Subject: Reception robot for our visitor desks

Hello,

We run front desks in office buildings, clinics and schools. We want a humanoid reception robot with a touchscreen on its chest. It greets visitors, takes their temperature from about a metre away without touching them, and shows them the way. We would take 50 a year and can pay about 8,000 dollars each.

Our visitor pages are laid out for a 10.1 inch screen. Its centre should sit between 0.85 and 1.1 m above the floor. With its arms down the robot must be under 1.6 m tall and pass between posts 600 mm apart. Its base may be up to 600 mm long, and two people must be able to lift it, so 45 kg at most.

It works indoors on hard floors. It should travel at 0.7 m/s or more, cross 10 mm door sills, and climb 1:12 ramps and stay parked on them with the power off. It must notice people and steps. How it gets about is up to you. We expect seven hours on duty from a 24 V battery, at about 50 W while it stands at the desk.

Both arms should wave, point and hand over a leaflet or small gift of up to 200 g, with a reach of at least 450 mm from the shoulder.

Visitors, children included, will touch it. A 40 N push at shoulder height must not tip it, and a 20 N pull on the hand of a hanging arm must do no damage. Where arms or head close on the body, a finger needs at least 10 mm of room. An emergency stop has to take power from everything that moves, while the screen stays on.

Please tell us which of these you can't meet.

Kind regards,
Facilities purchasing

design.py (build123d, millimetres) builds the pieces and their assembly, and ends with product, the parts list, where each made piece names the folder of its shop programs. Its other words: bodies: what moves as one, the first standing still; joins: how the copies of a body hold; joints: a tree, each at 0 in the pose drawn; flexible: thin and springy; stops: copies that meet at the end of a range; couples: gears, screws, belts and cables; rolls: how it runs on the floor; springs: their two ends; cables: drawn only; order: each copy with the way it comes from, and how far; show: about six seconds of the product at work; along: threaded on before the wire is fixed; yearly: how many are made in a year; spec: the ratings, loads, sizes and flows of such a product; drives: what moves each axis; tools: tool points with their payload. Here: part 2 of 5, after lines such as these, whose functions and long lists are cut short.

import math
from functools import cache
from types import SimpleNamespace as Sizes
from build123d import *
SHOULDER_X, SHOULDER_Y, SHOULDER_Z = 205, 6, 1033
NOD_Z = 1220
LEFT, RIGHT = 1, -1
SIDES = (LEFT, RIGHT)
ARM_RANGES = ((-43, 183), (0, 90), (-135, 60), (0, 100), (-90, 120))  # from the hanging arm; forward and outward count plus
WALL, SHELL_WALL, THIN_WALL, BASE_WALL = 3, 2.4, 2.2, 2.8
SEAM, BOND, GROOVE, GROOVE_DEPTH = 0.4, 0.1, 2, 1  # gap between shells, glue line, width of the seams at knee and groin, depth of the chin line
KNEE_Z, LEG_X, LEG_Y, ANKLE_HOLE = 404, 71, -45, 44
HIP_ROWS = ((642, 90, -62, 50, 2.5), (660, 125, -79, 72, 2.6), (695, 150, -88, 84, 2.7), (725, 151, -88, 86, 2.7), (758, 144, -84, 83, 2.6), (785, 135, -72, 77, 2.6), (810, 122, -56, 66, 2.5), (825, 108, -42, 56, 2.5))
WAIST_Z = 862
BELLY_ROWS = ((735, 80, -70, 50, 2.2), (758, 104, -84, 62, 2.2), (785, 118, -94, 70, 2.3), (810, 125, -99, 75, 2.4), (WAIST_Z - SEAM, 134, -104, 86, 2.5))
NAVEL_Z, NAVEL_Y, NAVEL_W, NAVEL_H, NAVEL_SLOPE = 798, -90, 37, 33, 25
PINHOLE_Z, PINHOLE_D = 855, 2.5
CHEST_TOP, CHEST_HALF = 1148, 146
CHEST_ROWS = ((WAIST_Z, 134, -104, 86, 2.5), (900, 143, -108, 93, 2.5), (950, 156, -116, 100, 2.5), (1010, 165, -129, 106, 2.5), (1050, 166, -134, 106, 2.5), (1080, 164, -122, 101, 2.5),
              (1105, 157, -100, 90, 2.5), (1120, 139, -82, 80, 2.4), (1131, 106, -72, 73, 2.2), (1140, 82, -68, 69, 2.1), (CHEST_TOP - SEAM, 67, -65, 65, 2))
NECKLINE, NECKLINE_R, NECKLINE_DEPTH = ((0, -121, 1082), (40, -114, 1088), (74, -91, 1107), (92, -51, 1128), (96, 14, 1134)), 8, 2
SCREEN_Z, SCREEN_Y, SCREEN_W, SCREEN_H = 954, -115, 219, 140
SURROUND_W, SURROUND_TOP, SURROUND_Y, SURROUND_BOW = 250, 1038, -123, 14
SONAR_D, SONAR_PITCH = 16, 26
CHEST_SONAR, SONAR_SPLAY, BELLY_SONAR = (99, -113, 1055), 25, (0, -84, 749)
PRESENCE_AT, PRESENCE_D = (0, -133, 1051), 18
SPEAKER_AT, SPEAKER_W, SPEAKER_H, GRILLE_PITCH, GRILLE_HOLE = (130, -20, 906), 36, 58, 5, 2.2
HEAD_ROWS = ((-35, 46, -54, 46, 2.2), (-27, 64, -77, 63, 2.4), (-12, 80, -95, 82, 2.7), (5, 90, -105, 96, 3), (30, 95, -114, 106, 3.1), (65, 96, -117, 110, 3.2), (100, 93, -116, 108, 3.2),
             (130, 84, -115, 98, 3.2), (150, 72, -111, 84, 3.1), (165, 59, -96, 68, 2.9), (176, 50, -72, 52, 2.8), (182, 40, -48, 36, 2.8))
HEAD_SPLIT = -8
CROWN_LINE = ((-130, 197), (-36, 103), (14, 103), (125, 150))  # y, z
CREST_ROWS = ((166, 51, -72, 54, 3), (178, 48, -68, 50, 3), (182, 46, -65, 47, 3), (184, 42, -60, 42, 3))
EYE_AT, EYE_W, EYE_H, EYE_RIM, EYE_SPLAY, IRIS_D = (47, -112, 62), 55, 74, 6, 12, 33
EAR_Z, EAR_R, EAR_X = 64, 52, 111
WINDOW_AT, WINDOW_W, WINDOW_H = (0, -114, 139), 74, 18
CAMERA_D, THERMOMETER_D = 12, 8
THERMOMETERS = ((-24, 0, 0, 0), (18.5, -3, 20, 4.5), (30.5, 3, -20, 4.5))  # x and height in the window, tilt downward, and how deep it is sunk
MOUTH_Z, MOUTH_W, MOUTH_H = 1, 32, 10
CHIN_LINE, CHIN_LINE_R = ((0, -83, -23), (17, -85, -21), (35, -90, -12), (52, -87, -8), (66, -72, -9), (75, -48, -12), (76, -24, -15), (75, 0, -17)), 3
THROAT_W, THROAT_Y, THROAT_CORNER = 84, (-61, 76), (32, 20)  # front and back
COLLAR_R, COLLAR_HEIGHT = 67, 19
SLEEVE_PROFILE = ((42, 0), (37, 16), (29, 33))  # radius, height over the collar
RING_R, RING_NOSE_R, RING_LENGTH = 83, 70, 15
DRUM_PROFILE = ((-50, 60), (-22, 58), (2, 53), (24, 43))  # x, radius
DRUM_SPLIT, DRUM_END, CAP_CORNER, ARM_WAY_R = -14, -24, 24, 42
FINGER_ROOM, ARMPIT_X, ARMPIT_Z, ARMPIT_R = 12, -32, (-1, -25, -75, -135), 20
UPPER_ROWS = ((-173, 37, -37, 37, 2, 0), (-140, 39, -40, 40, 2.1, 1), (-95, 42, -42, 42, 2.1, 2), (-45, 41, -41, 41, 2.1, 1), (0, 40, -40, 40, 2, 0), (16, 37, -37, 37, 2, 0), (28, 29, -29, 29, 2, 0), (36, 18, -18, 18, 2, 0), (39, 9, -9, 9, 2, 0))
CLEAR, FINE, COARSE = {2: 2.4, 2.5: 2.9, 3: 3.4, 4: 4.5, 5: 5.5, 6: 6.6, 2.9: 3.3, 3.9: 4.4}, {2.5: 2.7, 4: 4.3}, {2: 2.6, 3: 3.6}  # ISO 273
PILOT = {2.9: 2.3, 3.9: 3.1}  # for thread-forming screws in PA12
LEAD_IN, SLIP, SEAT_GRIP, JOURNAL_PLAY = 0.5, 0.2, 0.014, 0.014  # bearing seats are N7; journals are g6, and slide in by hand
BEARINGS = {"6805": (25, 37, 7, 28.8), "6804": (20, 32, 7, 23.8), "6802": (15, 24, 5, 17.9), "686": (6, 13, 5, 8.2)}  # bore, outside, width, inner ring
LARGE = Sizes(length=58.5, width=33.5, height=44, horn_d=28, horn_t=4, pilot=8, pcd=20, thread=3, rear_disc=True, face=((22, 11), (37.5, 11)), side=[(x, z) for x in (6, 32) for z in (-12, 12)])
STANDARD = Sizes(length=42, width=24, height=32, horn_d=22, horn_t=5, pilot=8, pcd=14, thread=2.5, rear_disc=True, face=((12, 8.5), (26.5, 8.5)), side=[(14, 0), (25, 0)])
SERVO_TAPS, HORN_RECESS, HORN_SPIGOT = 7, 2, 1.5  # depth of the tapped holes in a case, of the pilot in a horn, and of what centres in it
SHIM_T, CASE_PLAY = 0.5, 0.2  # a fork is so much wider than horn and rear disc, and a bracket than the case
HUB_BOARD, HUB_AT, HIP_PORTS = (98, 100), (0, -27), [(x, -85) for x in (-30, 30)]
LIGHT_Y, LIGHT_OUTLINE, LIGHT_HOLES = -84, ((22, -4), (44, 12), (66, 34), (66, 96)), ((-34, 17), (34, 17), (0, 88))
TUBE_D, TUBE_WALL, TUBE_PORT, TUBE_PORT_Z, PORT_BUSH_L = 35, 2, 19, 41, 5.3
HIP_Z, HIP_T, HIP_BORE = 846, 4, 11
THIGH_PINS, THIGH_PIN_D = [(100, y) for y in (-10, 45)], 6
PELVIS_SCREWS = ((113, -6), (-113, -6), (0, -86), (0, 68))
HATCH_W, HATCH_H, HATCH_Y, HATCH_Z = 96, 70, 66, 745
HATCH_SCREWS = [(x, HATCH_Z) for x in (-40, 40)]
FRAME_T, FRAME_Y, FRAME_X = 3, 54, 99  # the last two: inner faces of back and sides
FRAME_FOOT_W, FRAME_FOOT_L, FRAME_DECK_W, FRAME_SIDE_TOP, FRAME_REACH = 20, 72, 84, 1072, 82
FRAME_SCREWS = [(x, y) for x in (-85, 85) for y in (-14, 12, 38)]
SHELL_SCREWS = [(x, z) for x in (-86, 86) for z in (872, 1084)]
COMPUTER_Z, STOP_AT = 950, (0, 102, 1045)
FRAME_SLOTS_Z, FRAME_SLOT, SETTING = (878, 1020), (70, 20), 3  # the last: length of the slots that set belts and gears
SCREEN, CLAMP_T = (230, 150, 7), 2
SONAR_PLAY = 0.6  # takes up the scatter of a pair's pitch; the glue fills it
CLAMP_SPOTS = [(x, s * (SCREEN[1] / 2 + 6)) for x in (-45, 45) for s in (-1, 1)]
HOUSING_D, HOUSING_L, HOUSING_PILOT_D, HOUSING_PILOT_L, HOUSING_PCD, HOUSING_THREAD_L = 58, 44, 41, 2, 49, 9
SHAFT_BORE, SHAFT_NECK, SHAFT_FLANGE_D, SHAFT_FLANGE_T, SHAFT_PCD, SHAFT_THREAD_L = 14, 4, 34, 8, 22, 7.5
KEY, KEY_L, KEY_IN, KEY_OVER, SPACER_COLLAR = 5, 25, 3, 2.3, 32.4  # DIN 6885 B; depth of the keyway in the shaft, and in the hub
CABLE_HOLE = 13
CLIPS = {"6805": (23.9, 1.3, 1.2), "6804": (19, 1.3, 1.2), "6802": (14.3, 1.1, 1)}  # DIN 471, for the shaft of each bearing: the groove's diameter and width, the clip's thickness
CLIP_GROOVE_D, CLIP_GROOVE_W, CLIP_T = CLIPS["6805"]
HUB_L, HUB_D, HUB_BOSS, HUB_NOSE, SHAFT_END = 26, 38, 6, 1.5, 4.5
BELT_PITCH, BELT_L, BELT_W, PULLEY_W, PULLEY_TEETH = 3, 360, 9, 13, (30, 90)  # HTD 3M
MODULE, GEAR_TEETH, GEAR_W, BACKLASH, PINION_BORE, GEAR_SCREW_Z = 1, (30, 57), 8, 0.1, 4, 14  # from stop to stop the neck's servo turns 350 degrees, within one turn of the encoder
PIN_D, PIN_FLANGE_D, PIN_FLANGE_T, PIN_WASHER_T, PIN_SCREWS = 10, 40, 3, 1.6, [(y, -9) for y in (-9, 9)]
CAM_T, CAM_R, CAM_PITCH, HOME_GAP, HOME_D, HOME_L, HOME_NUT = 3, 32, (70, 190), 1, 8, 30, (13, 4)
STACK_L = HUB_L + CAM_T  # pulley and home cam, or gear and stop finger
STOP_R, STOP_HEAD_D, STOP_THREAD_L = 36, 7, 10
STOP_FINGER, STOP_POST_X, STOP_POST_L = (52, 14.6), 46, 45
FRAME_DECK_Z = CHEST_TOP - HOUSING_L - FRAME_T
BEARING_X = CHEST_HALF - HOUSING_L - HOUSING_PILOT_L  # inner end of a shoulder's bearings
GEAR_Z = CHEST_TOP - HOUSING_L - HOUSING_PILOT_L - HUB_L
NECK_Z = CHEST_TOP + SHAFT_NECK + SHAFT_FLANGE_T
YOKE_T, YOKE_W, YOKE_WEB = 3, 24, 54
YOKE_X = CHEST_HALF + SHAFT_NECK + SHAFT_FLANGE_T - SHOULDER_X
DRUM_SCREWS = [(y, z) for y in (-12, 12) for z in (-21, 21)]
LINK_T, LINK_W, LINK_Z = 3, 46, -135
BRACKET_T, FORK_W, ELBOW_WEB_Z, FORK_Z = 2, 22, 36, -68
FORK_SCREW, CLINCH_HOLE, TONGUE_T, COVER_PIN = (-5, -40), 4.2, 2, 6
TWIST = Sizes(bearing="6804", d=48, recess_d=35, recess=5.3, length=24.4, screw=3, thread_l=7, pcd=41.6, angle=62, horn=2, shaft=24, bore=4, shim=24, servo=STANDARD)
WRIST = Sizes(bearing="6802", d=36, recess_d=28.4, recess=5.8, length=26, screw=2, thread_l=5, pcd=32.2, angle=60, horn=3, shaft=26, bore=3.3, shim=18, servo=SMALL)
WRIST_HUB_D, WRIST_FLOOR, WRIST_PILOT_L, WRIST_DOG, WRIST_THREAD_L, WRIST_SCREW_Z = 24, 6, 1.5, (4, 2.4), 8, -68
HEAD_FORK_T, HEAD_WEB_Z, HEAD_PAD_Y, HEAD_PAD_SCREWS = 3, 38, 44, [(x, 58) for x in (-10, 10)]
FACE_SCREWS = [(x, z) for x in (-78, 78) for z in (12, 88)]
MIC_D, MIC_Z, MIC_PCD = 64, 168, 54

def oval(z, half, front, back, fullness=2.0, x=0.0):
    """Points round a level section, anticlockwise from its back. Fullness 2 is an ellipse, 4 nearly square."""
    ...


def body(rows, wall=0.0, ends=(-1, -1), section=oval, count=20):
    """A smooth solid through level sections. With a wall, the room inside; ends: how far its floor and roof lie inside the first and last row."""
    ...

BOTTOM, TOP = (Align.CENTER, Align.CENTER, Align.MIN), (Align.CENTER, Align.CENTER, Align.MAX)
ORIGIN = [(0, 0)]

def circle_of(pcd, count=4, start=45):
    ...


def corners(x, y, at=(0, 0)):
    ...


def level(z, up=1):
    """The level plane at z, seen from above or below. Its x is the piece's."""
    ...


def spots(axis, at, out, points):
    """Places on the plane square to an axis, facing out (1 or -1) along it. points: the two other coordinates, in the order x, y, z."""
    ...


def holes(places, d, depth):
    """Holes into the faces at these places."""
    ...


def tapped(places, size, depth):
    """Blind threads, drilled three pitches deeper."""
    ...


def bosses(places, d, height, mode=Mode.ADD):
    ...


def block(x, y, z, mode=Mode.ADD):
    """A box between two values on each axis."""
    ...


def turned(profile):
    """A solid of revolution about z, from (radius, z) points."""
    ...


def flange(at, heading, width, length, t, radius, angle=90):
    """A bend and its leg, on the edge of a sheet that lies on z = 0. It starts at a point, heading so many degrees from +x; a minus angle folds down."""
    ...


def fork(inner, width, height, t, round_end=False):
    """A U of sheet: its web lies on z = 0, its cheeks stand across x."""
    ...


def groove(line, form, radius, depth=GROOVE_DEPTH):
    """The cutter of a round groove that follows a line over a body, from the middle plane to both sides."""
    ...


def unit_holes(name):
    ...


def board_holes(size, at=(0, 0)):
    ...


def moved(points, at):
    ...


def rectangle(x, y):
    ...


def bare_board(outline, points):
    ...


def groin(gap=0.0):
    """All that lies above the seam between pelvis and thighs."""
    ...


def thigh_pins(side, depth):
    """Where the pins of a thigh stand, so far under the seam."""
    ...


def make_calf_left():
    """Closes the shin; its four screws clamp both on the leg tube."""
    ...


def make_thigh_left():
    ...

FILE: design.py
def make_calf_right():
    return mirror(make_calf_left(), Plane.YZ)


def make_thigh_right():
    return mirror(make_thigh_left(), Plane.YZ)


def facing(at, splay=0):
    """A place on the front of a shell: z points out, y up."""
    return Pos(*at) * Rot(0, 0, splay) * Rot(90, 0, 0)


SONAR_DEPTH = 11
SONAR_CANS = [Pos(side * SONAR_PITCH / 2, 0) for side in SIDES]
NAVEL = facing((0, NAVEL_Y, NAVEL_Z))


def sonar_seat(place):
    """A block on the inner face of a shell, for the board of an ultrasonic pair."""
    with Locations(place * Pos(0, 0, -SONAR_DEPTH)):
        Box(SONAR_PITCH + 22, 22, 20, align=BOTTOM, mode=Mode.SUBTRACT)


def sonar_holes(place):
    bosses([place * can * Pos(0, 0, -SONAR_DEPTH - 1) for can in SONAR_CANS], SONAR_D + SONAR_PLAY, 25, Mode.SUBTRACT)


@cache
def hips():
    """Pelvis and hatch as one shell."""
    with BuildPart() as room:
        add(body(HIP_ROWS, SHELL_WALL, (-1, SHELL_WALL), count=14))
        add(groin(-SHELL_WALL), mode=Mode.INTERSECT)
        add(body(BELLY_ROWS, SHELL_WALL, (SHELL_WALL, -1), count=10))
        for x, y in PELVIS_SCREWS:
            with Locations(Pos(x, y, HIP_Z) * Rot(0, 0, math.degrees(math.atan2(y, x))) * Pos(13, 0)):
                Box(40, 14, 16, align=TOP, mode=Mode.SUBTRACT)
        for x, z in HATCH_SCREWS:
            block((x - math.copysign(5, x), x + math.copysign(16, x)), (HATCH_Y - 12, 100), (z - 6, z + 6), Mode.SUBTRACT)
        sonar_seat(facing(BELLY_SONAR))
        with Locations(NAVEL * Pos(0, 0, -WALL)):
            Box(NAVEL_W + 12, NAVEL_H + 14, 20, align=BOTTOM, mode=Mode.SUBTRACT)
    with BuildPart() as pelvis:
        add(body(HIP_ROWS, count=14))
        add(groin(), mode=Mode.INTERSECT)
        add(body(BELLY_ROWS, count=10))
        add(room.part, mode=Mode.SUBTRACT)
        with BuildSketch(Plane(NAVEL)) as recess:
            Trapezoid(NAVEL_W, NAVEL_H, 83, rotation=180)
            fillet(recess.vertices(), 5)
        extrude(amount=20, taper=-NAVEL_SLOPE, mode=Mode.SUBTRACT)
        holes([NAVEL], 12.2, WALL + 1)
        holes([facing((0, BELLY_ROWS[-1][2], PINHOLE_Z))], PINHOLE_D, 2 * WALL)
        sonar_holes(facing(BELLY_SONAR))
        holes(spots("z", HIP_Z, 1, PELVIS_SCREWS), PILOT[3.9], 14)
        holes(spots("z", BELLY_ROWS[0][0], 1, [(side * LEG_X, LEG_Y) for side in SIDES]), TUBE_D + 0.6, 100)
        bosses([pin for side in SIDES for pin in thigh_pins(side, 7)], THIGH_PIN_D + 2 * SLIP, 18, Mode.SUBTRACT)
    return pelvis.part


def hatch_zone(gap, mode):
    with BuildSketch(Plane.XZ.offset(-HATCH_Y)) as outline:
        with Locations((0, HATCH_Z)):
            RectangleRounded(HATCH_W + 2 * gap, HATCH_H + 2 * gap, 12 + gap)
    extrude(outline.sketch, amount=40, dir=(0, 1, 0), mode=mode)


def make_pelvis():
    with BuildPart() as pelvis:
        add(hips())
        hatch_zone(SEAM, Mode.SUBTRACT)
        holes(spots("y", HATCH_Y, 1, HATCH_SCREWS), PILOT[2.9], 10)
    return pelvis.part


def make_pelvis_hatch():
    """Lets a hand in from behind to the belly's sensor and button."""
    seats = spots("y", HATCH_Y, 1, HATCH_SCREWS)
    with BuildPart() as hatch:
        add(hips())
        hatch_zone(0, Mode.INTERSECT)
        bosses(seats, CLEAR[2.9], 5, Mode.SUBTRACT)
        bosses([seat * Pos(0, 0, WALL) for seat in seats], 6.5, 30, Mode.SUBTRACT)
    return hatch.part


# ---------------------------------------------------------------- torso

PULLEY_R = [teeth * BELT_PITCH / (2 * math.pi) for teeth in PULLEY_TEETH]
STRAIGHT = BELT_L - math.pi * sum(PULLEY_R)
BELT_SPAN = (STRAIGHT + math.sqrt(STRAIGHT ** 2 - 8 * (PULLEY_R[1] - PULLEY_R[0]) ** 2)) / 4
LIFT_Y = FRAME_Y - LARGE.width / 2  # axis of the servo that lifts an arm
LIFT_Z = SHOULDER_Z - math.sqrt(BELT_SPAN ** 2 - (LIFT_Y - SHOULDER_Y) ** 2)
PULLEY_X = BEARING_X - HUB_BOSS - PULLEY_W
LIFT_X = PULLEY_X - 2 - LARGE.horn_t - LARGE.height / 2
TURN_Y = FRAME_Y - 2 * FRAME_T - STANDARD.width / 2  # axis of the servo that turns the head
TURN_X = math.sqrt((MODULE * sum(GEAR_TEETH) / 2) ** 2 - TURN_Y ** 2)  # off the middle, so that sliding it sets the backlash
TURN_Z = GEAR_Z - STANDARD.horn_t - STANDARD.height / 2
LIFT_SCREWS = [(side * LIFT_X + across, LIFT_Z - along) for side in SIDES for along, across in LARGE.side]
TURN_BRACKET, TURN_LEG, TURN_BRACKET_Z = (-34, 15), 25, GEAR_Z - STANDARD.horn_t
TURN_SCREWS = [(x, z) for x in (-27, 8) for z in (-11, -22)]  # from the bracket's origin
HOME_X = BEARING_X - HUB_L - CAM_T / 2
STOP_LEAD = 180 - sum(ARM_RANGES[0]) / 2  # degrees from the key to the pulley's stop screw, which is on top in the middle of the range
STOP_SPREAD = math.radians(ARM_RANGES[0][0] + STOP_LEAD) - 2 * math.asin(STOP_HEAD_D / 2 / STOP_R)
STOP_SCREWS = [(SHOULDER_Y + way * STOP_R * math.sin(STOP_SPREAD), SHOULDER_Z - STOP_R * math.cos(STOP_SPREAD)) for way in (-1, 1)]  # for the lowest and the highest pitch
STOP_POSTS = [(side * STOP_POST_X, GEAR_Z - CAM_T / 2) for side in SIDES]
FRAME_PLACE = Pos(0, FRAME_Y + FRAME_T) * Rot(90, 0, 0)


def make_torso_frame():
    """Lies on its back: x is across the robot, y its height, z points forward. It stands on a foot under each side."""
    t, foot, depth = FRAME_T, HIP_Z + HIP_T, FRAME_Y + FRAME_T
    with BuildPart() as frame:
        with BuildSketch() as back:
            with Locations((0, foot + 2 * t)):
                Rectangle(2 * (FRAME_X - t), FRAME_DECK_Z - foot - 3 * t, align=(Align.CENTER, Align.MIN))
            fillet(back.vertices().group_by(Axis.Y)[-1], 8)
            with Locations(*[(0, z) for z in FRAME_SLOTS_Z]):
                SlotOverall(*FRAME_SLOT, mode=Mode.SUBTRACT)
            with Locations(*LIFT_SCREWS):  # to tighten the belts
                SlotCenterToCenter(SETTING, CLEAR[3], rotation=90, mode=Mode.SUBTRACT)
            with Locations(*moved(TURN_SCREWS, (TURN_X, TURN_BRACKET_Z))):  # to set the backlash
                SlotCenterToCenter(SETTING, FINE[4], mode=Mode.SUBTRACT)
        extrude(amount=t)
        for side in SIDES:
            add(flange((side * (FRAME_X - t), (foot + 2 * t + FRAME_SIDE_TOP) / 2), 90 - 90 * side, FRAME_SIDE_TOP - foot - 2 * t, FRAME_REACH, t, t))
            edge = Pos(side * (FRAME_X + t), foot + 2 * t, 3 * t + FRAME_FOOT_L / 2) * Rot(0, -90 * side, 0)
            add(edge * flange((0, 0), -90, FRAME_FOOT_L, FRAME_FOOT_W, t, t))
        add(flange((0, FRAME_DECK_Z - t), 90, FRAME_DECK_W, FRAME_REACH + 3, t, t))
        fillet([e for e in frame.edges() if abs(e.length - t) < 0.01 and e.center().Z > 50 and abs(e.center().Y - foot - 2 * t) > 1], 8)
        seats = [*(p for side in SIDES for p in spots("x", side * (FRAME_X + t), side, [(SHOULDER_Z, depth - SHOULDER_Y)])), *spots("y", FRAME_DECK_Z + t, 1, [(0, depth)])]
        holes(seats, HOUSING_PILOT_D + SLIP, t)
        holes([seat * Pos(*p) for seat in seats for p in circle_of(HOUSING_PCD)], CLEAR[4], t)
        holes(spots("y", foot, -1, [(x, depth - y) for x, y in FRAME_SCREWS]), CLEAR[4], t)
        for side in SIDES:  # for the pulley pin and its screws, and for the stop screws
            for points, d in ((ORIGIN, PIN_D + SETTING + 1), (PIN_SCREWS, 4)):
                holes(spots("x", side * (FRAME_X + t), side, [(LIFT_Z + z, depth - LIFT_Y - y) for y, z in points]), d, t)
            holes(spots("x", side * (FRAME_X + t), side, [(z, depth - y) for y, z in STOP_SCREWS]), 4, t)
        for points, d in ((SHELL_SCREWS, CLEAR[3.9]), (STOP_POSTS, 4), ([(side * HOME_X, SHOULDER_Z) for side in SIDES], HOME_D + SLIP), (moved(unit_holes("Main computer"), (0, COMPUTER_Z)), 3)):
            holes(spots("z", t, 1, points), d, t)
    return frame.part


def make_turn_bracket():
    """An angle: the servo that turns the head hangs under it by four screws, with its horn on the z axis."""
    t, (start, end), half = FRAME_T, TURN_BRACKET, STANDARD.width / 2
    with BuildPart() as bracket:
        block((start, end), (-half - t, half), (0, t))
        fillet(bracket.edges().filter_by(Axis.Z).group_by(Axis.Y)[0], 3)
        add(flange(((start + end) / 2, half), 90, end - start, TURN_LEG, t, t, -90))
        holes([Pos(0, 0, t)], STANDARD.horn_d + 1, t)
        holes(spots("z", t, 1, [(-x, y) for x, y in face_holes(STANDARD)]), FINE[2.5], t)
        holes(spots("y", half + 2 * t, 1, TURN_SCREWS), 4, t)
    return bracket.part


PIN_BEARING_Z = PULLEY_X + (PULLEY_W - BEARINGS["686"][2]) / 2 - FRAME_X - FRAME_T  # the bearing's inner face, from the pin's flange


def pulley_pin_blank():
    d, _, width, _ = BEARINGS["686"]
    r, rim, tip, shoulder, c = (d - JOURNAL_PLAY) / 2, PIN_FLANGE_D / 2, PIN_BEARING_Z - 0.5, PIN_BEARING_Z + width + 0.5, LEAD_IN
    return turned([(0, tip), (r - c, tip), (r, tip + c), (r, shoulder), (PIN_D / 2 - c, shoulder), (PIN_D / 2, shoulder + c), (PIN_D / 2, 0), (rim, 0),
                   (rim, PIN_FLANGE_T - c), (rim - c, PIN_FLANGE_T), (0, PIN_FLANGE_T)])


def make_pulley_pin():
    """Carries the servo pulley on a bearing in the plane of the belt, so that the servo gives only torque. Its large holes let it slide to tighten the belt."""
    with BuildPart() as pin:
        add(pulley_pin_blank())
        holes(spots("z", PIN_FLANGE_T, 1, PIN_SCREWS), 4 + SETTING, PIN_FLANGE_T)
    return pin.part


def make_hub_board():
    return bare_board(rectangle(*HUB_BOARD), board_holes(HUB_BOARD))


HOUSING_TAPS = spots("z", 0, 1, circle_of(HOUSING_PCD)) + spots("z", -HOUSING_L, -1, circle_of(HOUSING_PCD))


def make_bearing_housing():
    """For two 6805 bearings, at both shoulders and at the neck. Its outer face is z = 0."""
    _, outside, width, _ = BEARINGS["6805"]
    r, pilot, seat, end, c = HOUSING_D / 2, HOUSING_PILOT_D / 2, (outside - SEAT_GRIP) / 2, -HOUSING_L - HOUSING_PILOT_L, LEAD_IN
    with BuildPart() as housing:
        add(turned([(seat + c, 0), (r - c, 0), (r, -c), (r, -HOUSING_L), (pilot, -HOUSING_L), (pilot, end + c), (pilot - c, end), (seat + c, end), (seat, end + c),
                    (seat, end + width), (seat - 2, end + width), (seat - 2, -width), (seat, -width), (seat, -c)]))
        tapped(HOUSING_TAPS, 4, HOUSING_THREAD_L)
    return housing.part


HUB_Z = -HOUSING_L - HOUSING_PILOT_L  # where pulley or gear meets the inner bearing


def make_bearing_spacer():
    """Between the inner rings of two bearings. Its collar keeps it within 0.3 of the housing's axis until the shaft comes."""
    d, _, width, ring = BEARINGS["6805"]
    bore, end, collar, length, c = d / 2 + 0.05, ring / 2 - 0.2, SPACER_COLLAR / 2, -HUB_Z - 2 * width, 0.8
    return turned([(bore + c, 0), (end, 0), (end, 3), (collar, 5), (collar, length - 5), (end, length - 3), (end, length), (bore + c, length), (bore, length - c), (bore, c)])


CLIP_Z = HUB_Z - STACK_L - SHIM_T
KEY_FLOOR, KEYWAY_END = BEARINGS["6805"][0] / 2 - KEY_IN, HUB_Z - STACK_L + KEY_L + 0.5


def hub_keyway(length, play=0.0):
    block((0, BEARINGS["6805"][0] / 2 + KEY_OVER + play), (-(KEY + play) / 2, (KEY + play) / 2), (0, length), Mode.SUBTRACT)


def hollow_shaft_blank():
    d, _, _, ring = BEARINGS["6805"]
    r, rim, bore, top, clip, c = (d - JOURNAL_PLAY) / 2, SHAFT_FLANGE_D / 2, SHAFT_BORE / 2, SHAFT_NECK + SHAFT_FLANGE_T, CLIP_Z, LEAD_IN
    return turned([(bore, top), (rim - c, top), (rim, top - c), (rim, SHAFT_NECK), (ring / 2 - 0.2, SHAFT_NECK), (ring / 2 - 0.2, 0), (r, 0), (r, clip), (CLIP_GROOVE_D / 2, clip),
                   (CLIP_GROOVE_D / 2, clip - CLIP_GROOVE_W), (r, clip - CLIP_GROOVE_W), (r, clip - SHAFT_END + 1), (r - 1, clip - SHAFT_END), (bore, clip - SHAFT_END)])


def make_hollow_shaft():
    """Its shoulder is z = 0. A key drives pulley or gear; a DIN 471 circlip holds it, on a shim ring that is picked to take up the end play."""
    with BuildPart() as shaft:
        add(hollow_shaft_blank())
        with BuildSketch(Plane.YZ.offset(KEY_FLOOR)):
            with Locations((0, CLIP_Z)):
                SlotCenterToCenter(2 * (KEYWAY_END - CLIP_Z), KEY, rotation=90)
        extrude(amount=KEY, mode=Mode.SUBTRACT)
        tapped(spots("z", SHAFT_NECK + SHAFT_FLANGE_T, 1, circle_of(SHAFT_PCD)), 4, SHAFT_THREAD_L)
    return shaft.part


def make_home_cam():
    """The key, on +x, points down the hanging arm, a quarter turn from the switch. For the right shoulder it is turned over."""
    start, end = (pitch + 90 for pitch in CAM_PITCH)
    with BuildPart() as cam:
        with BuildSketch() as outline:
            with BuildLine():
                rim = CenterArc((0, 0), CAM_R, start, end - start)
                Polyline(rim @ 1, (0, 0), rim @ 0)
            make_face()
            Circle(HUB_D / 2)
            Circle((BEARINGS["6805"][0] + SLIP) / 2, mode=Mode.SUBTRACT)
        extrude(amount=CAM_T)
        hub_keyway(CAM_T, SLIP)
    return cam.part


def make_stop_finger():
    """Keyed on the neck's shaft, under the gear. It points where the head looks."""
    reach, width = STOP_FINGER
    with BuildPart() as finger:
        with BuildSketch() as outline:
            Rectangle(reach, width, align=(Align.MIN, Align.CENTER))
            Circle(HUB_D / 2)
            fillet(outline.vertices().filter_by(lambda v: 0 < v.X < HUB_D / 2), 8)
            fillet(outline.vertices().group_by(Axis.X)[-1], 2)
            Circle((BEARINGS["6805"][0] + SLIP) / 2, mode=Mode.SUBTRACT)
        extrude(amount=CAM_T)
        hub_keyway(CAM_T, SLIP)
    return finger.part


def spur(teeth):
    """Outline of an involute spur gear, 20 degrees, with a tooth on +x; the blank cuts its tips."""
    pitch = MODULE * teeth / 2
    base, root, tip = pitch * math.cos(math.radians(20)), pitch - 1.25 * MODULE, pitch + 1.1 * MODULE
    involute = lambda r: math.sqrt(max((r / base) ** 2 - 1, 0)) - math.acos(min(base / r, 1))
    half = lambda r: (math.pi * MODULE / 2 - BACKLASH) / (2 * pitch) + involute(pitch) - involute(r)
    with BuildSketch() as outline:
        with BuildLine():
            for k in range(teeth):
                at = lambda r, side, turn=2 * math.pi * k / teeth: (r * math.cos(turn + side * half(r)), r * math.sin(turn + side * half(r)))
                for side in SIDES:
                    ThreePointArc(at(root, side), at(pitch, side), at(tip, side))
                Line(at(tip, -1), at(tip, 1))
                Line(at(root, 1), at(root, -1, 2 * math.pi * (k + 1) / teeth))
        make_face()
    return outline.sketch


def neck_gear_blank():
    d, _, _, ring = BEARINGS["6805"]
    bore, tip, boss = d / 2 + 0.01, MODULE * (GEAR_TEETH[1] + 2) / 2, ring / 2 - 0.2
    return turned([(bore, 0), (tip, 0), (tip, GEAR_W), (HUB_D / 2, GEAR_W), (HUB_D / 2, HUB_L - HUB_NOSE), (boss, HUB_L - HUB_NOSE), (boss, HUB_L), (bore + LEAD_IN, HUB_L), (bore, HUB_L - LEAD_IN)])


def make_neck_gear():
    with BuildPart() as gear:
        add(neck_gear_blank())
        extrude(spur(GEAR_TEETH[1]), HUB_L, dir=(0, 0, 1), mode=Mode.INTERSECT)
        hub_keyway(HUB_L)
        holes(spots("x", HUB_D / 2, 1, [(0, GEAR_SCREW_Z)]), 4, HUB_D / 2)
    return gear.part


def horn_spigot(servo, bore):
    """The profile, under z = 0, of the spigot that centres a piece in a servo's horn."""
    r = (servo.pilot - 0.04) / 2
    return [(bore / 2, -HORN_SPIGOT), (r - 0.3, -HORN_SPIGOT), (r, 0.3 - HORN_SPIGOT), (r, 0)]


def neck_pinion_blank():
    tip = MODULE * (GEAR_TEETH[0] + 2) / 2
    return turned([*horn_spigot(STANDARD, PINION_BORE), (tip, 0), (tip, GEAR_W), (PINION_BORE / 2, GEAR_W)])


def make_neck_pinion():
    with BuildPart() as pinion:
        add(neck_pinion_blank())
        extrude(spur(GEAR_TEETH[0]), GEAR_W, both=True, mode=Mode.INTERSECT)
        holes(spots("z", GEAR_W, 1, circle_of(STANDARD.pcd)), CLEAR[2.5], GEAR_W)
    return pinion.part


def surround(inset=0.0):
    """The box round the screen, with its bowed front."""
    with BuildPart() as box:
        with BuildSketch(Plane.XZ.offset(20)):
            with Locations((0, (WAIST_Z + SURROUND_TOP) / 2)):
                RectangleRounded(SURROUND_W - 2 * inset, SURROUND_TOP - WAIST_Z - 0.6 - 2 * inset, 10 - inset)
        extrude(amount=(-SCREEN_Y if inset else 140) - 20)
        if not inset:
            with BuildSketch(level(SCREEN_Z)):
                with BuildLine():
                    front, half = SURROUND_Y - SURROUND_BOW, SURROUND_W / 2
                    middle = ThreePointArc((-half / 3, front + SURROUND_BOW / 10), (0, front), (half / 3, front + SURROUND_BOW / 10))
                    ends = [TangentArc(middle @ end, (side * (half + 1), SURROUND_Y), tangent=side * (middle % end)) @ 1 for end, side in ((0, RIGHT), (1, LEFT))]
                    Polyline(ends[0], (ends[0].X, 0), (ends[1].X, 0), ends[1])
                make_face()
            extrude(amount=150, both=True, mode=Mode.INTERSECT)
            fillet([e for e in box.edges() if e.bounding_box().max.Y < SURROUND_Y + 1 and (e.geom_type != GeomType.LINE or abs(e.center().X) > half - 1)], 4)
    return box.part


CHEST_SONARS = [facing((side * CHEST_SONAR[0], *CHEST_SONAR[1:]), side * SONAR_SPLAY) for side in SIDES]
SCREEN_BACK = SCREEN_Y + SCREEN[2]
SPEAKERS = [p for side in SIDES for p in spots("x", side * SPEAKER_AT[0], side, [SPEAKER_AT[1:]])]
STOP_PLACE = spots("y", STOP_AT[1], 1, [STOP_AT[::2]])[0]


def speaker_prism(grow, start, end):
    """The speaker's outline, grown all round, between two depths. Its x is upright."""
    with BuildPart() as prism:
        with BuildSketch(level(start)):
            SlotOverall(SPEAKER_H + 2 * grow, SPEAKER_W + 2 * grow)
        extrude(amount=end - start)
    return prism.part


def grille():
    """The centres of a speaker's holes, in staggered rows."""
    rows = [((i + j % 2 / 2) * GRILLE_PITCH, j * GRILLE_PITCH * math.sin(math.radians(60))) for i in range(-6, 7) for j in range(-3, 4)]
    return [(x, y) for x, y in rows if math.hypot(max(abs(x) - (SPEAKER_H - SPEAKER_W) / 2, 0), y) < SPEAKER_W / 2 - 2 * GRILLE_HOLE]


def chest_form(wall=0.0):
    with BuildPart() as form:
        add(body(CHEST_ROWS, wall, (-1, wall), count=26))
        Box(2 * (CHEST_HALF - SEAM - wall), 400, 3000, mode=Mode.INTERSECT)
    return form.part


def chest_openings():
    """Cuts the ways of the three bearing housings."""
    holes(spots("x", SHOULDER_X, 1, [(SHOULDER_Y, SHOULDER_Z)]), HOUSING_D + 2, 2 * SHOULDER_X)
    holes([Pos(0, 0, CHEST_TOP)], HOUSING_D + 2, 20)


def make_chest():
    columns = spots("y", FRAME_Y, -1, SHELL_SCREWS)
    clamps = spots("y", SCREEN_BACK, -1, moved(CLAMP_SPOTS, (0, SCREEN_Z)))
    with BuildPart() as room:
        add(chest_form(SHELL_WALL))
        add(groove(NECKLINE, body(CHEST_ROWS, count=26), NECKLINE_R + SHELL_WALL, NECKLINE_DEPTH + SHELL_WALL), mode=Mode.SUBTRACT)
        add(surround(WALL))
        block((-SURROUND_W / 2, SURROUND_W / 2), (-150, SCREEN_Y), (WAIST_Z, SURROUND_TOP - 1), Mode.SUBTRACT)
        bosses(clamps, 9, 30, Mode.SUBTRACT)
        for side in SIDES:  # ribs that locate the screen
            block((side * (SCREEN[0] / 2 + SLIP), side * SURROUND_W / 2), (SCREEN_Y - 1, SCREEN_BACK - 1), (SCREEN_Z - 30, SCREEN_Z + 30), Mode.SUBTRACT)
            block((-30, 30), (SCREEN_Y - 1, SCREEN_BACK - 1), (SCREEN_Z + side * (SCREEN[1] / 2 + SLIP), SCREEN_Z + side * (SCREEN[1] / 2 + 4)), Mode.SUBTRACT)
        bosses(columns, 11, 200, Mode.SUBTRACT)
        for x, z in SHELL_SCREWS:  # webs: from the upper columns to the shoulders, from the lower ones to the flanks
            if z > SHOULDER_Z:
                block((x - SHELL_WALL / 2, x + SHELL_WALL / 2), (-150, SHOULDER_Y + 1), (z, CHEST_TOP), Mode.SUBTRACT)
            else:
                block((x, 2 * x), (-150, FRAME_Y - FRAME_REACH - 3 * FRAME_T), (z - SHELL_WALL / 2, z + SHELL_WALL / 2), Mode.SUBTRACT)
        for place in CHEST_SONARS:
            sonar_seat(place)
        bosses([facing(PRESENCE_AT) * Pos(0, 0, -SONAR_DEPTH)], PRESENCE_D + 6, 20, Mode.SUBTRACT)
        add([place * (speaker_prism(2.5, -3, 30) - speaker_prism(-2, -3, 30)) for place in SPEAKERS], mode=Mode.SUBTRACT)
    with BuildPart() as chest:
        add(chest_form())
        add(surround())
        add(room.part, mode=Mode.SUBTRACT)
        block((-200, 200), (SHOULDER_Y - SEAM / 2, 200), (800, 1200), Mode.SUBTRACT)
        bosses(columns, 11, FRAME_Y - SHOULDER_Y + SEAM / 2)
        holes(spots("y", FRAME_Y, 1, SHELL_SCREWS), PILOT[3.9], 16)
        for y, flare in ((SCREEN_Y + 0.1, 0), (SURROUND_Y - SURROUND_BOW - 1, 8)):
            with BuildSketch(Plane.XZ.offset(-y)):
                with Locations((0, SCREEN_Z)):
                    RectangleRounded(SCREEN_W + flare, SCREEN_H + flare, 3 + flare / 2)
        loft(mode=Mode.SUBTRACT)
        bosses(clamps, PILOT[2.9], 10, Mode.SUBTRACT)
        for place in CHEST_SONARS:
            sonar_holes(place)
        holes([facing(PRESENCE_AT) * Pos(0, 0, 8)], PRESENCE_D + 2 * BOND, SONAR_DEPTH + 9)
        add([place * speaker_prism(BOND, -4, 0) for place in SPEAKERS], mode=Mode.SUBTRACT)
        bosses([place * Pos(*p) for place in SPEAKERS for p in grille()], GRILLE_HOLE, 25, Mode.SUBTRACT)
        add(groove(NECKLINE, body(CHEST_ROWS, count=26), NECKLINE_R, NECKLINE_DEPTH), mode=Mode.SUBTRACT)
        chest_openings()
    return chest.part


def make_back():
    """With the stop button's seat, vents and screw wells."""
    seats = spots("y", FRAME_Y + FRAME_T, 1, SHELL_SCREWS)
    with BuildPart() as room:
        add(chest_form(SHELL_WALL))
        bosses(seats, 14, 60, Mode.SUBTRACT)
        bosses([STOP_PLACE * Pos(0, 0, -WALL)], 52, 20, Mode.SUBTRACT)
    with BuildPart() as back:
        add(chest_form())
        add(room.part, mode=Mode.SUBTRACT)
        block((-200, 200), (-200, SHOULDER_Y + SEAM / 2), (800, 1200), Mode.SUBTRACT)
        bosses(seats, CLEAR[3.9], 5, Mode.SUBTRACT)
        bosses([seat * Pos(0, 0, WALL) for seat in seats], 9, 60, Mode.SUBTRACT)
        bosses([STOP_PLACE], 46, 20, Mode.SUBTRACT)
        holes([STOP_PLACE], 22.3, 10)  # 22 mm panel hole
        with BuildSketch(Plane.XZ.offset(-80)):
            with Locations((0, COMPUTER_Z)), GridLocations(56, 12, 2, 7):
                SlotOverall(44, 4)
        extrude(amount=-40, mode=Mode.SUBTRACT)
        chest_openings()
    return back.part


def make_screen_clamp():
    with BuildPart() as clamp:
        with BuildSketch():
            with Locations((0, 4)):
                RectangleRounded(16, 18, 3)
        extrude(amount=CLAMP_T)
        holes([Pos(0, 0, CLAMP_T)], CLEAR[2.9], CLAMP_T)
    return clamp.part


def trim_ring(profile):
    """A red ring whose floor is screwed onto a bearing housing."""
    with BuildPart() as ring:
        add(turned(profile))
        holes(spots("z", WALL, 1, circle_of(HOUSING_PCD)), CLEAR[4], WALL)
    return ring.part


def make_shoulder_ring():
    bore, hole = DRUM_PROFILE[0][1] + 1.5, SHAFT_FLANGE_D / 2
    with BuildPart() as ring:
        add(trim_ring([(hole, 0), (RING_R, 0), (RING_R - 3, RING_LENGTH / 2), (RING_NOSE_R, RING_LENGTH), (bore, RING_LENGTH), (bore, WALL), (hole, WALL)]))
        rims = ring.edges().filter_by(GeomType.CIRCLE)
        fillet(rims.filter_by(lambda e: abs(e.radius - RING_R + 3) < 0.01), 14)
        fillet(ring.edges().filter_by(GeomType.CIRCLE).filter_by(lambda e: abs(e.radius - RING_NOSE_R) < 0.01), 4)
    return ring.part


def make_collar():
    r, h, hole, mouth = COLLAR_R, COLLAR_HEIGHT, SHAFT_FLANGE_D / 2, SLEEVE_PROFILE[0][0] - THIN_WALL
    with BuildPart() as collar:
        add(trim_ring([(hole, 0), (r, 0), (r, h), (mouth, h), (mouth, h - WALL), (r - WALL, h - WALL), (r - WALL, WALL), (hole, WALL)]))
        fillet(collar.edges().group_by(Axis.Z)[-1].sort_by(SortBy.RADIUS)[-1], 2)
    return collar.part

def make_neck_sleeve():
    (foot, _), _, (top, height) = SLEEVE_PROFILE
    spigot = foot - THIN_WALL - BOND
    with BuildPart() as sleeve:
        with BuildSketch(Plane.XZ):
            with BuildLine():
                ThreePointArc(*SLEEVE_PROFILE)
                Polyline((top, height), (top - THIN_WALL, height), (SLEEVE_PROFILE[1][0] - THIN_WALL, SLEEVE_PROFILE[1][1]), (spigot - 2, 0), (spigot - 2, -5), (spigot, -5), (spigot, 0), (foot, 0))
            make_face()
        revolve(axis=Axis.Z)
    return sleeve.part


# ---------------------------------------------------------------- head

def span(servo):
    """Over horn and rear disc."""
    return servo.height + 2 * servo.horn_t


def face_holes(servo):
    return [(x, side * y) for x, y in servo.face for side in SIDES]


NOD_SCREWS = [(y, -z) for y, z in STANDARD.face]


def make_neck_bracket():
    """Stands on the neck shaft, and holds the nod servo by its faces."""
    axis, t = NOD_Z - NECK_Z, BRACKET_T
    with BuildPart() as bracket:
        add(fork(STANDARD.height + CASE_PLAY, 64, axis - 4, t))
        with BuildSketch(Plane.YZ) as side:
            Polygon((-15, -1), (15, -1), (15, axis - 18), (31, axis - 14), (31, axis - 4), (0, axis - 4), (-15, axis - 30), align=None)
            with Locations((0, axis)):
                Circle(STANDARD.horn_d / 2 + 1, mode=Mode.SUBTRACT)
        extrude(amount=30, both=True, mode=Mode.INTERSECT)
        holes([Pos(0, 0, t)], CABLE_HOLE, t)
        holes(spots("z", t, 1, circle_of(SHAFT_PCD)), CLEAR[4], t)
        holes(spots("x", 30, 1, moved(NOD_SCREWS, (0, axis))), CLEAR[2.5], 60)
    return bracket.part


def servo_fork(servo, width, axis, t, shift):
    """A fork for horn and rear disc of a servo, whose axis lies so far from the web's outer face; it is shifted along x to seat on the horn."""
    with BuildPart() as part:
        add(Pos(shift, 0) * fork(span(servo) + SHIM_T, width, axis + width / 2, t, round_end=True))
        holes(spots("x", 40, 1, moved(circle_of(servo.pcd), (0, axis))), CLEAR[servo.thread], 80)
    return part.part


def disc_shim(servo):
    """Slid in between rear disc and fork. It is picked from 0.1 to 0.9 thick, to fill what the bends leave."""
    with BuildPart() as shim:
        with BuildSketch():
            Circle(servo.horn_d / 2)
        extrude(amount=SHIM_T)
        holes(spots("z", SHIM_T, 1, circle_of(servo.pcd)), CLEAR[servo.thread], SHIM_T)
    return shim.part


def make_large_shim():
    return disc_shim(LARGE)


def make_standard_shim():
    return disc_shim(STANDARD)


def make_head_fork():
    """Lies on its back: its tail points to -y, and is folded down to meet the pad in the rear shell."""
    t, width = HEAD_FORK_T, span(STANDARD) - 2 * HEAD_FORK_T - 2
    with BuildPart() as part:
        add(servo_fork(STANDARD, FORK_W, HEAD_WEB_Z, t, -SHIM_T / 2))
        block((-width / 2, width / 2), (2 * t - HEAD_PAD_Y, 0), (0, t))
        add(flange((0, 2 * t - HEAD_PAD_Y), -90, width, 28, t, t, -90))
        holes(spots("y", -HEAD_PAD_Y, -1, [(x, HEAD_WEB_Z - z) for x, z in HEAD_PAD_SCREWS]), CLEAR[3.9], t)
    return part.part


def head_form(wall=0.0):
    return body(HEAD_ROWS, wall, (wall, wall), count=24)


def crown_zone(gap=0.0):
    with BuildPart() as zone:
        with BuildSketch(Plane.YZ):
            Polygon(*[(y, z - gap) for y, z in CROWN_LINE], (CROWN_LINE[-1][0], 220), (CROWN_LINE[0][0], 220), align=None)
        extrude(amount=120, both=True)
    return zone.part


def throat():
    with BuildPart() as opening:
        with BuildSketch(level(HEAD_ROWS[0][0] - 1)) as plan:
            with Locations((0, sum(THROAT_Y) / 2)):
                Rectangle(THROAT_W, THROAT_Y[1] - THROAT_Y[0])
            for end, radius in zip((0, -1), THROAT_CORNER):
                fillet(plan.vertices().group_by(Axis.Y)[end], radius)
        extrude(amount=36)
    return opening.part


def eye_place(side):
    return facing((side * EYE_AT[0], *EYE_AT[1:]), side * EYE_SPLAY)


def eye_prism(inset, start, end):
    """The eye's outline, drawn in by inset, between two depths."""
    with BuildPart() as prism:
        with BuildSketch(level(start)):
            with BuildLine():
                Spline(*[(p.X, p.Y) for p in oval(0, EYE_W / 2 - inset, inset - EYE_H / 2, EYE_H / 2 - inset, 2.35)], periodic=True)
            make_face()
        extrude(amount=end - start, dir=(0, 0, 1))
    return prism.part


def mouth_prism(gap=0.0):
    with BuildPart() as prism:
        with BuildSketch(Plane.XZ.offset(92)):
            with Locations((0, MOUTH_Z + MOUTH_H / 2)):
                Ellipse(MOUTH_W / 2 + gap, MOUTH_H + gap)
            with Locations((0, MOUTH_Z + MOUTH_H / 2 - 1 + gap)):
                Rectangle(2 * MOUTH_W, 2 * MOUTH_H, align=(Align.CENTER, Align.MIN), mode=Mode.SUBTRACT)
        extrude(amount=30)
    return prism.part


WINDOW, WINDOW_T, WINDOW_BLOCK = facing(WINDOW_AT), 2, 12
THERMOMETER_AIMS = [WINDOW * Pos(x, y) * Rot(tilt, 0, 0) for x, y, tilt, _ in THERMOMETERS]
THERMOMETER_SEATS = [aim * Pos(0, 0, -sunk) for aim, (*_, sunk) in zip(THERMOMETER_AIMS, THERMOMETERS)]  # the boards of the tilted ones clear the block
LIGHT_PLACE = facing((0, LIGHT_Y, 0))


def make_face_shell():
    posts = [LIGHT_PLACE * Pos(*p) for p in LIGHT_HOLES]
    with BuildPart() as room:
        add(head_form(SHELL_WALL))
        bosses(posts, 8, 40, Mode.SUBTRACT)
        for x, z in FACE_SCREWS:
            block((x - math.copysign(5, x), x * 1.5), (HEAD_SPLIT - 18, HEAD_SPLIT + 1), (z - 5, z + 5), Mode.SUBTRACT)
        with Locations(WINDOW * Pos(0, 0, -WINDOW_BLOCK)):
            Box(WINDOW_W + 6, WINDOW_H + 4, 20, align=BOTTOM, mode=Mode.SUBTRACT)
    with BuildPart() as face:
        add(head_form())
        add(groove(CHIN_LINE, head_form(), CHIN_LINE_R), mode=Mode.SUBTRACT)
        add(room.part, mode=Mode.SUBTRACT)
        block((-120, 120), (HEAD_SPLIT, 150), (-60, 220), Mode.SUBTRACT)
        add([crown_zone(SEAM), throat(), mouth_prism(BOND)], mode=Mode.SUBTRACT)
        add([eye_place(side) * eye_prism(-BOND, -18, 15) for side in SIDES], mode=Mode.SUBTRACT)
        with BuildSketch(Plane(WINDOW * Pos(0, 0, -WINDOW_T - BOND))):
            RectangleRounded(WINDOW_W + 2 * BOND, WINDOW_H + 2 * BOND, 1.5)
        extrude(amount=10, mode=Mode.SUBTRACT)
        holes([WINDOW], CAMERA_D + 2 * BOND, WINDOW_BLOCK + 1)
        holes(THERMOMETER_AIMS, THERMOMETER_D + 2 * BOND, WINDOW_BLOCK + 3)
        bosses(posts, PILOT[2.9], 10, Mode.SUBTRACT)
        holes(spots("y", HEAD_SPLIT, 1, FACE_SCREWS), PILOT[2.9], 12)
    return face.part


EAR_PIN, EAR_BARB, EAR_SEAT_X, EAR_ROOT_X = 16, 0.7, 92, 104
EAR_PIN_AT = (HEAD_SPLIT + 20, EAR_Z)


def make_rear_head():
    """With four screw wells."""
    seats = spots("y", HEAD_SPLIT, 1, FACE_SCREWS)
    with BuildPart() as room:
        add(head_form(SHELL_WALL))
        bosses([seat * Pos(0, 0, -1) for seat in seats], 11, 120, Mode.SUBTRACT)
        z = HEAD_PAD_SCREWS[0][1]
        block((-17, 17), (HEAD_PAD_Y, HEAD_PAD_Y + 16), (z - 12, z + 12), Mode.SUBTRACT)
        for side in SIDES:
            block((side * 14, side * 17), (HEAD_PAD_Y + 1, 130), (z - 12, z + 36), Mode.SUBTRACT)
            bosses(spots("x", side * EAR_SEAT_X, side, [EAR_PIN_AT]), EAR_PIN + 8, 10, Mode.SUBTRACT)
    with BuildPart() as shell:
        add(head_form())
        add(room.part, mode=Mode.SUBTRACT)
        block((-120, 120), (-150, HEAD_SPLIT), (-60, 220), Mode.SUBTRACT)
        add([crown_zone(BOND), throat()], mode=Mode.SUBTRACT)
        bosses(seats, CLEAR[2.9], 5, Mode.SUBTRACT)
        bosses([seat * Pos(0, 0, WALL) for seat in seats], 7, 130, Mode.SUBTRACT)
        holes(spots("y", HEAD_PAD_Y, -1, HEAD_PAD_SCREWS), PILOT[3.9], 14)
        for side in SIDES:
            holes(spots("x", side * EAR_X, side, [EAR_PIN_AT]), EAR_PIN + 2 * SLIP, 30)
    return shell.part


MIC_SCREWS = moved(circle_of(MIC_PCD, 3, 90), (0, HEAD_SPLIT))


def make_crown():
    posts = spots("z", MIC_Z, 1, MIC_SCREWS)
    with BuildPart() as room:
        add(head_form(SHELL_WALL))
        bosses(posts, 8, 20, Mode.SUBTRACT)
    with BuildPart() as crown:
        add(head_form())
        add(body(CREST_ROWS, count=8))
        add(room.part, mode=Mode.SUBTRACT)
        add(crown_zone(), mode=Mode.INTERSECT)
        bosses(posts, PILOT[2.9], 11, Mode.SUBTRACT)
        holes(spots("z", 190, 1, moved(circle_of(44, 6, 0), (0, HEAD_SPLIT))), 2.5, 15)  # for the microphones
    return crown.part


@cache
def make_ear_left():
    """Snaps into the rear shell by a split sleeve."""
    r, rim = EAR_R, EAR_R - 13
    place = spots("x", EAR_X, 1, [(HEAD_SPLIT, EAR_Z)])[0]
    with BuildPart() as pod:
        add(turned([(0, -40), (r + 4, -40), (r - 2, -6), (rim + 2, -4), (rim, 0), (rim - 4, 0), (rim - 6, -2), (12, -1), (0, 0)]))
        fillet(pod.edges().filter_by(GeomType.CIRCLE).filter_by(lambda e: abs(e.radius - r + 2) < 0.01), 7)
        with BuildSketch(level(-3)):
            with PolarLocations(21, 10):
                SlotOverall(17, 4.5)
        extrude(amount=5, mode=Mode.SUBTRACT)
    pin, root = EAR_PIN / 2, EAR_ROOT_X - EAR_SEAT_X
    seat = spots("x", EAR_SEAT_X, 1, [EAR_PIN_AT])[0]
    with BuildPart() as sleeve:
        add(turned([(pin - 1.6, root + 1), (pin, root + 1), (pin, 0), (pin + EAR_BARB, -0.4), (pin + EAR_BARB, -1), (pin - 0.4, -3.5), (pin - 1.6, -3.5)]))
        for x, y in ((EAR_PIN, 1), (1, EAR_PIN)):
            block((-x, x), (-y, y), (-4, root), Mode.SUBTRACT)
    with BuildPart() as ear:
        add(place * pod.part)
        add(head_form(-BOND), mode=Mode.SUBTRACT)
        bosses([seat], EAR_PIN + 3, root, Mode.SUBTRACT)
        add(seat * sleeve.part)
    return ear.part


def make_ear_right():
    return mirror(make_ear_left(), Plane.YZ)


EYE_DEPTH, EYE_T = -7, 2.5


@cache
def make_eye_ring_left():
    with BuildPart() as ring:
        add(eye_place(LEFT) * eye_prism(0, -15, 15))
        add(head_form(-1.2), mode=Mode.INTERSECT)
        add(eye_place(LEFT) * eye_prism(EYE_RIM, -16, 16), mode=Mode.SUBTRACT)
        add(eye_place(LEFT) * eye_prism(EYE_RIM - 2, -16, EYE_DEPTH), mode=Mode.SUBTRACT)
    return ring.part


def make_eye_ring_right():
    return mirror(make_eye_ring_left(), Plane.YZ)


def make_eye_diffuser():
    with BuildPart() as diffuser:
        add(eye_prism(EYE_RIM - 2 + BOND, -EYE_T, 0))
        add(eye_prism(EYE_RIM + SLIP, 0, 3))
        holes([Pos(0, 0, 3)], IRIS_D + 2 * BOND, 10)
    return diffuser.part


def make_mouth_diffuser():
    with BuildPart() as diffuser:
        add(mouth_prism())
        add(head_form(-0.3), mode=Mode.INTERSECT)
    return diffuser.part


def make_window():
    with BuildPart() as window:
        with BuildSketch():
            RectangleRounded(WINDOW_W, WINDOW_H, 1.5)
        extrude(amount=-WINDOW_T)
        holes([Pos()], CAMERA_D + 2 * BOND, WINDOW_T)
        holes([Pos(x, y) for x, y, *_ in THERMOMETERS], THERMOMETER_D + 2 * BOND, WINDOW_T)
    return window.part


def make_light_board():
    return bare_board([*LIGHT_OUTLINE, *[(-x, z) for x, z in reversed(LIGHT_OUTLINE)]], LIGHT_HOLES)


# ---------------------------------------------------------------- arms

YOKE_PLACE = Plane((YOKE_X, 0, 0), (0, 1, 0), (1, 0, 0)).location
YOKE_WEB_W = span(LARGE) - 2 * YOKE_T - 10


def make_shoulder_yoke():
    t = YOKE_T
    with BuildPart() as yoke:
        add(servo_fork(LARGE, YOKE_W + 4, -YOKE_X, t, -SHIM_T / 2))
        with BuildSketch():
            RectangleRounded(YOKE_WEB_W, YOKE_WEB, 6)
        extrude(amount=t)
        for points, d in ((ORIGIN, CABLE_HOLE), (circle_of(SHAFT_PCD), CLEAR[4]), (DRUM_SCREWS, 3)):
            holes(spots("z", t, 1, points), d, t)
    return yoke.part


def drum_form(wall=0.0):
    """Drum and cap as one body; with a wall, the room inside."""
    profile = [(x + wall * (k == 0), r - wall) for k, (x, r) in enumerate(DRUM_PROFILE)]
    with BuildPart() as form:
        with BuildSketch():
            with BuildLine():
                Spline(*profile)
                Polyline(profile[0], (profile[0][0], 0), (profile[-1][0], 0), profile[-1])
            make_face()
        revolve(axis=Axis.X)
    return form.part


def drum_holes():
    """In the back of drum and cap: for the shaft's flange, and for the screws into the yoke."""
    for points, d in ((ORIGIN, SHAFT_FLANGE_D + 1), (DRUM_SCREWS, CLEAR[3])):
        holes(spots("x", DRUM_PROFILE[0][0], -1, points), d, WALL)


def make_shoulder_drum():
    """A closed saddle behind the hanging arm, with a pocket for the yoke's web."""
    with BuildPart() as drum:
        add(drum_form())
        block((-60, DRUM_END), (-70, 70), (-70, DRUM_SPLIT - SEAM), Mode.INTERSECT)
        with BuildSketch():
            Circle(ARM_WAY_R - 1 + FINGER_ROOM)
            Rectangle(2 * (FINGER_ROOM - ARMPIT_X), 140, mode=Mode.INTERSECT)
        extrude(amount=-80, mode=Mode.SUBTRACT)
        block((YOKE_X, 0), (-YOKE_WEB_W / 2 - SEAM, YOKE_WEB_W / 2 + SEAM), (-YOKE_WEB / 2 - SEAM, 0), Mode.SUBTRACT)
        drum_holes()
    return drum.part


def make_shoulder_cap():
    """Open where the upper arm swings."""
    (back, r), (tip, _) = DRUM_PROFILE[0], DRUM_PROFILE[-1]
    with BuildPart() as cap:
        add(drum_form())
        add(drum_form(WALL), mode=Mode.SUBTRACT)
        bosses(spots("x", 0, 1, ORIGIN), 2 * ARM_WAY_R, 60, Mode.SUBTRACT)
        with BuildSketch(Plane.XZ) as side:
            Polygon((back - 1, DRUM_SPLIT), (tip + 1, DRUM_SPLIT), (tip + 1, r + 1), (back - 1, r + 1), align=None)
            fillet(side.vertices().sort_by_distance((tip, DRUM_SPLIT))[0], CAP_CORNER)
        extrude(amount=70, both=True, mode=Mode.INTERSECT)
        drum_holes()
    return cap.part


def housing_screws(unit):
    return corners(unit.pcd * math.cos(math.radians(unit.angle)), unit.pcd * math.sin(math.radians(unit.angle)))


def twist_holes(unit, t, turn=0):
    """In a sheet that carries a twist servo above and its bearing housing below."""
    for points, d in ((ORIGIN, unit.servo.horn_d + 1), (face_holes(unit.servo), CLEAR[unit.servo.thread]), (housing_screws(unit), COARSE[unit.screw])):
        holes([Rot(0, 0, turn) * place for place in spots("z", t, 1, points)], d, t)


LINK_SCREWS = [(across, -along) for along, across in LARGE.side]


def make_arm_link():
    """An angle: its foot carries the twist servo, its upright is screwed to the side of the roll servo."""
    t, root = LINK_T, LINK_T - LARGE.width / 2
    with BuildPart() as link:
        with BuildSketch() as foot:
            Polygon((root, -LINK_W / 2), (16, -LINK_W / 2), (31, -12), (31, 12), (16, LINK_W / 2), (root, LINK_W / 2), align=None)
            fillet(foot.vertices().filter_by(lambda v: v.X > 0), 3)
        extrude(amount=t)
        add(flange((root, 0), 180, LINK_W, -LINK_Z - 2 * t, t, t))
        fillet(link.edges().filter_by(Axis.X).group_by(Axis.Z)[-1], 6)
        twist_holes(TWIST, t)
        holes(spots("x", root - 2 * t, -1, moved(LINK_SCREWS, (0, -LINK_Z))), CLEAR[3], t)
        with BuildSketch(Plane.YZ.offset(root - 2 * t)):
            with Locations((0, 62)):
                SlotOverall(48, 18, rotation=90)
        extrude(amount=t, mode=Mode.SUBTRACT)
    return link.part


def twist_housing(unit):
    """Hangs from z = 0. The recess clears the servo's screws and the circlip."""
    _, outside, width, _ = BEARINGS[unit.bearing]
    r, seat, end, c = unit.d / 2, (outside - SEAT_GRIP) / 2, -unit.length, 0.3
    with BuildPart() as housing:
        add(turned([(unit.recess_d / 2, 0), (r, 0), (r, end + LEAD_IN), (r - LEAD_IN, end), (seat + c, end), (seat, end + c), (seat, end + width), (seat - 1.5, end + width),
                    (seat - 1.5, -unit.recess - width), (seat, -unit.recess - width), (seat, -unit.recess - c), (seat + c, -unit.recess), (unit.recess_d / 2, -unit.recess)]))
        tapped(spots("z", 0, 1, housing_screws(unit)), unit.screw, unit.thread_l)
    return housing.part


def clip_seat(unit):
    """The flank of a twist shaft's groove that lies toward its bearings."""
    return unit.horn - unit.recess + SHIM_T


def twist_shaft(unit):
    """Hangs from the servo's horn at z = 0, and centres in it. The housing is screwed tight last, once its bearings have found this axis."""
    d, _, _, ring = BEARINGS[unit.bearing]
    groove_d, groove_w, _ = CLIPS[unit.bearing]
    r, rim, clip, shoulder, end, c = (d - JOURNAL_PLAY) / 2, ring / 2 - 0.2, clip_seat(unit), unit.horn - unit.length, -unit.shaft, 0.3
    with BuildPart() as shaft:
        add(turned([*[(radius, -z) for radius, z in horn_spigot(unit.servo, unit.bore)], (r - c, 0), (r, -c), (r, clip + groove_w), (groove_d / 2, clip + groove_w), (groove_d / 2, clip),
                    (r, clip), (r, shoulder), (rim, shoulder), (rim, end + c), (rim - c, end), (unit.bore / 2, end)]))
        holes(spots("z", 0, 1, circle_of(unit.servo.pcd)), CLEAR[unit.servo.thread], unit.shaft)
    return shaft.part


def twist_spacer(unit):
    """Between the inner rings, as long as the housing's land between the outer ones."""
    d, _, width, ring = BEARINGS[unit.bearing]
    bore, rim, length, c = d / 2 + 0.05, ring / 2 - 0.2, unit.length - unit.recess - 2 * width, 0.3
    return turned([(bore + c, 0), (rim, 0), (rim, length), (bore + c, length), (bore, length - c), (bore, c)])


def make_twist_spacer():
    return twist_spacer(TWIST)


def make_wrist_spacer():
    return twist_spacer(WRIST)


def make_twist_housing():
    return twist_housing(TWIST)


def make_twist_shaft():
    return twist_shaft(TWIST)


def make_wrist_housing():
    return twist_housing(WRIST)


def make_wrist_shaft():
    with BuildPart() as shaft:
        add(twist_shaft(WRIST))
        tapped(spots("z", -WRIST.shaft, -1, ORIGIN), 4, WRIST_THREAD_L)
    return shaft.part


ELBOW_BRACKET_PLACE = Pos(0, 0, ELBOW_WEB_Z) * Rot(180, 0, 90)
ELBOW_SERVO_X, FOREARM_CHEEK = SHIM_T / 2, (span(STANDARD) + SHIM_T) / 2 + BRACKET_T  # the servo's horn seats on the fork's +x cheek


def make_elbow_bracket():
    t = BRACKET_T
    with BuildPart() as bracket:
        add(fork(STANDARD.width + CASE_PLAY, 24, ELBOW_WEB_Z - 9, t))
        holes(spots("z", t, 1, circle_of(STANDARD.pcd)), CLEAR[2.5], t)
        holes(spots("x", 20, 1, [(across - ELBOW_SERVO_X, ELBOW_WEB_Z - along) for along, across in STANDARD.side]), CLEAR[2.5], 40)
    return bracket.part


def fork_screws(x):
    """On both sides of the forearm, so far out: the screws of its shell."""
    return [p for side in SIDES for p in spots("x", side * x, side, [(side * FORK_SCREW[0], FORK_SCREW[1])])]


def make_forearm_fork():
    t = BRACKET_T
    with BuildPart() as part:
        add(servo_fork(STANDARD, FORK_W, -FORK_Z, t, 0))
        with BuildSketch():
            with Locations((0, 8)):
                RectangleRounded(20, 30, 3)
            RectangleRounded(span(STANDARD) - 2 * t - 2, FORK_W + 2, 1)
        extrude(amount=t)
        twist_holes(WRIST, t, 90)
        holes([Pos(0, 0, -FORK_Z) * place for place in fork_screws(FOREARM_CHEEK)], CLINCH_HOLE, t)
        holes(spots("x", 30, 1, [(0, -FORK_Z)]), COVER_PIN, 60)
    return part.part


ARM_SHELL_SEATS = [(x, -LARGE.face[1][0]) for x in (-LARGE.face[1][1], LARGE.face[1][1])]


@cache
def upper_form(wall=0.0):
    """The upper arm with its scallop; with a wall, the room inside."""
    with BuildPart() as form:
        add(body(UPPER_ROWS, wall, (wall, wall), count=22))
        with BuildSketch(Plane.XZ) as scallop:
            Polygon((-60, ARMPIT_Z[-1]), *[(ARMPIT_X - FINGER_ROOM * (k in (0, 3)), z) for k, z in enumerate(ARMPIT_Z[::-1])], (-60, ARMPIT_Z[0]), align=None)
            fillet(scallop.vertices().group_by(Axis.X)[-1], ARMPIT_R)
            if wall:
                offset(amount=wall)
        extrude(amount=50, both=True, mode=Mode.SUBTRACT)
    return form.part


GUARD_SCREWS = LINK_SCREWS[:2]
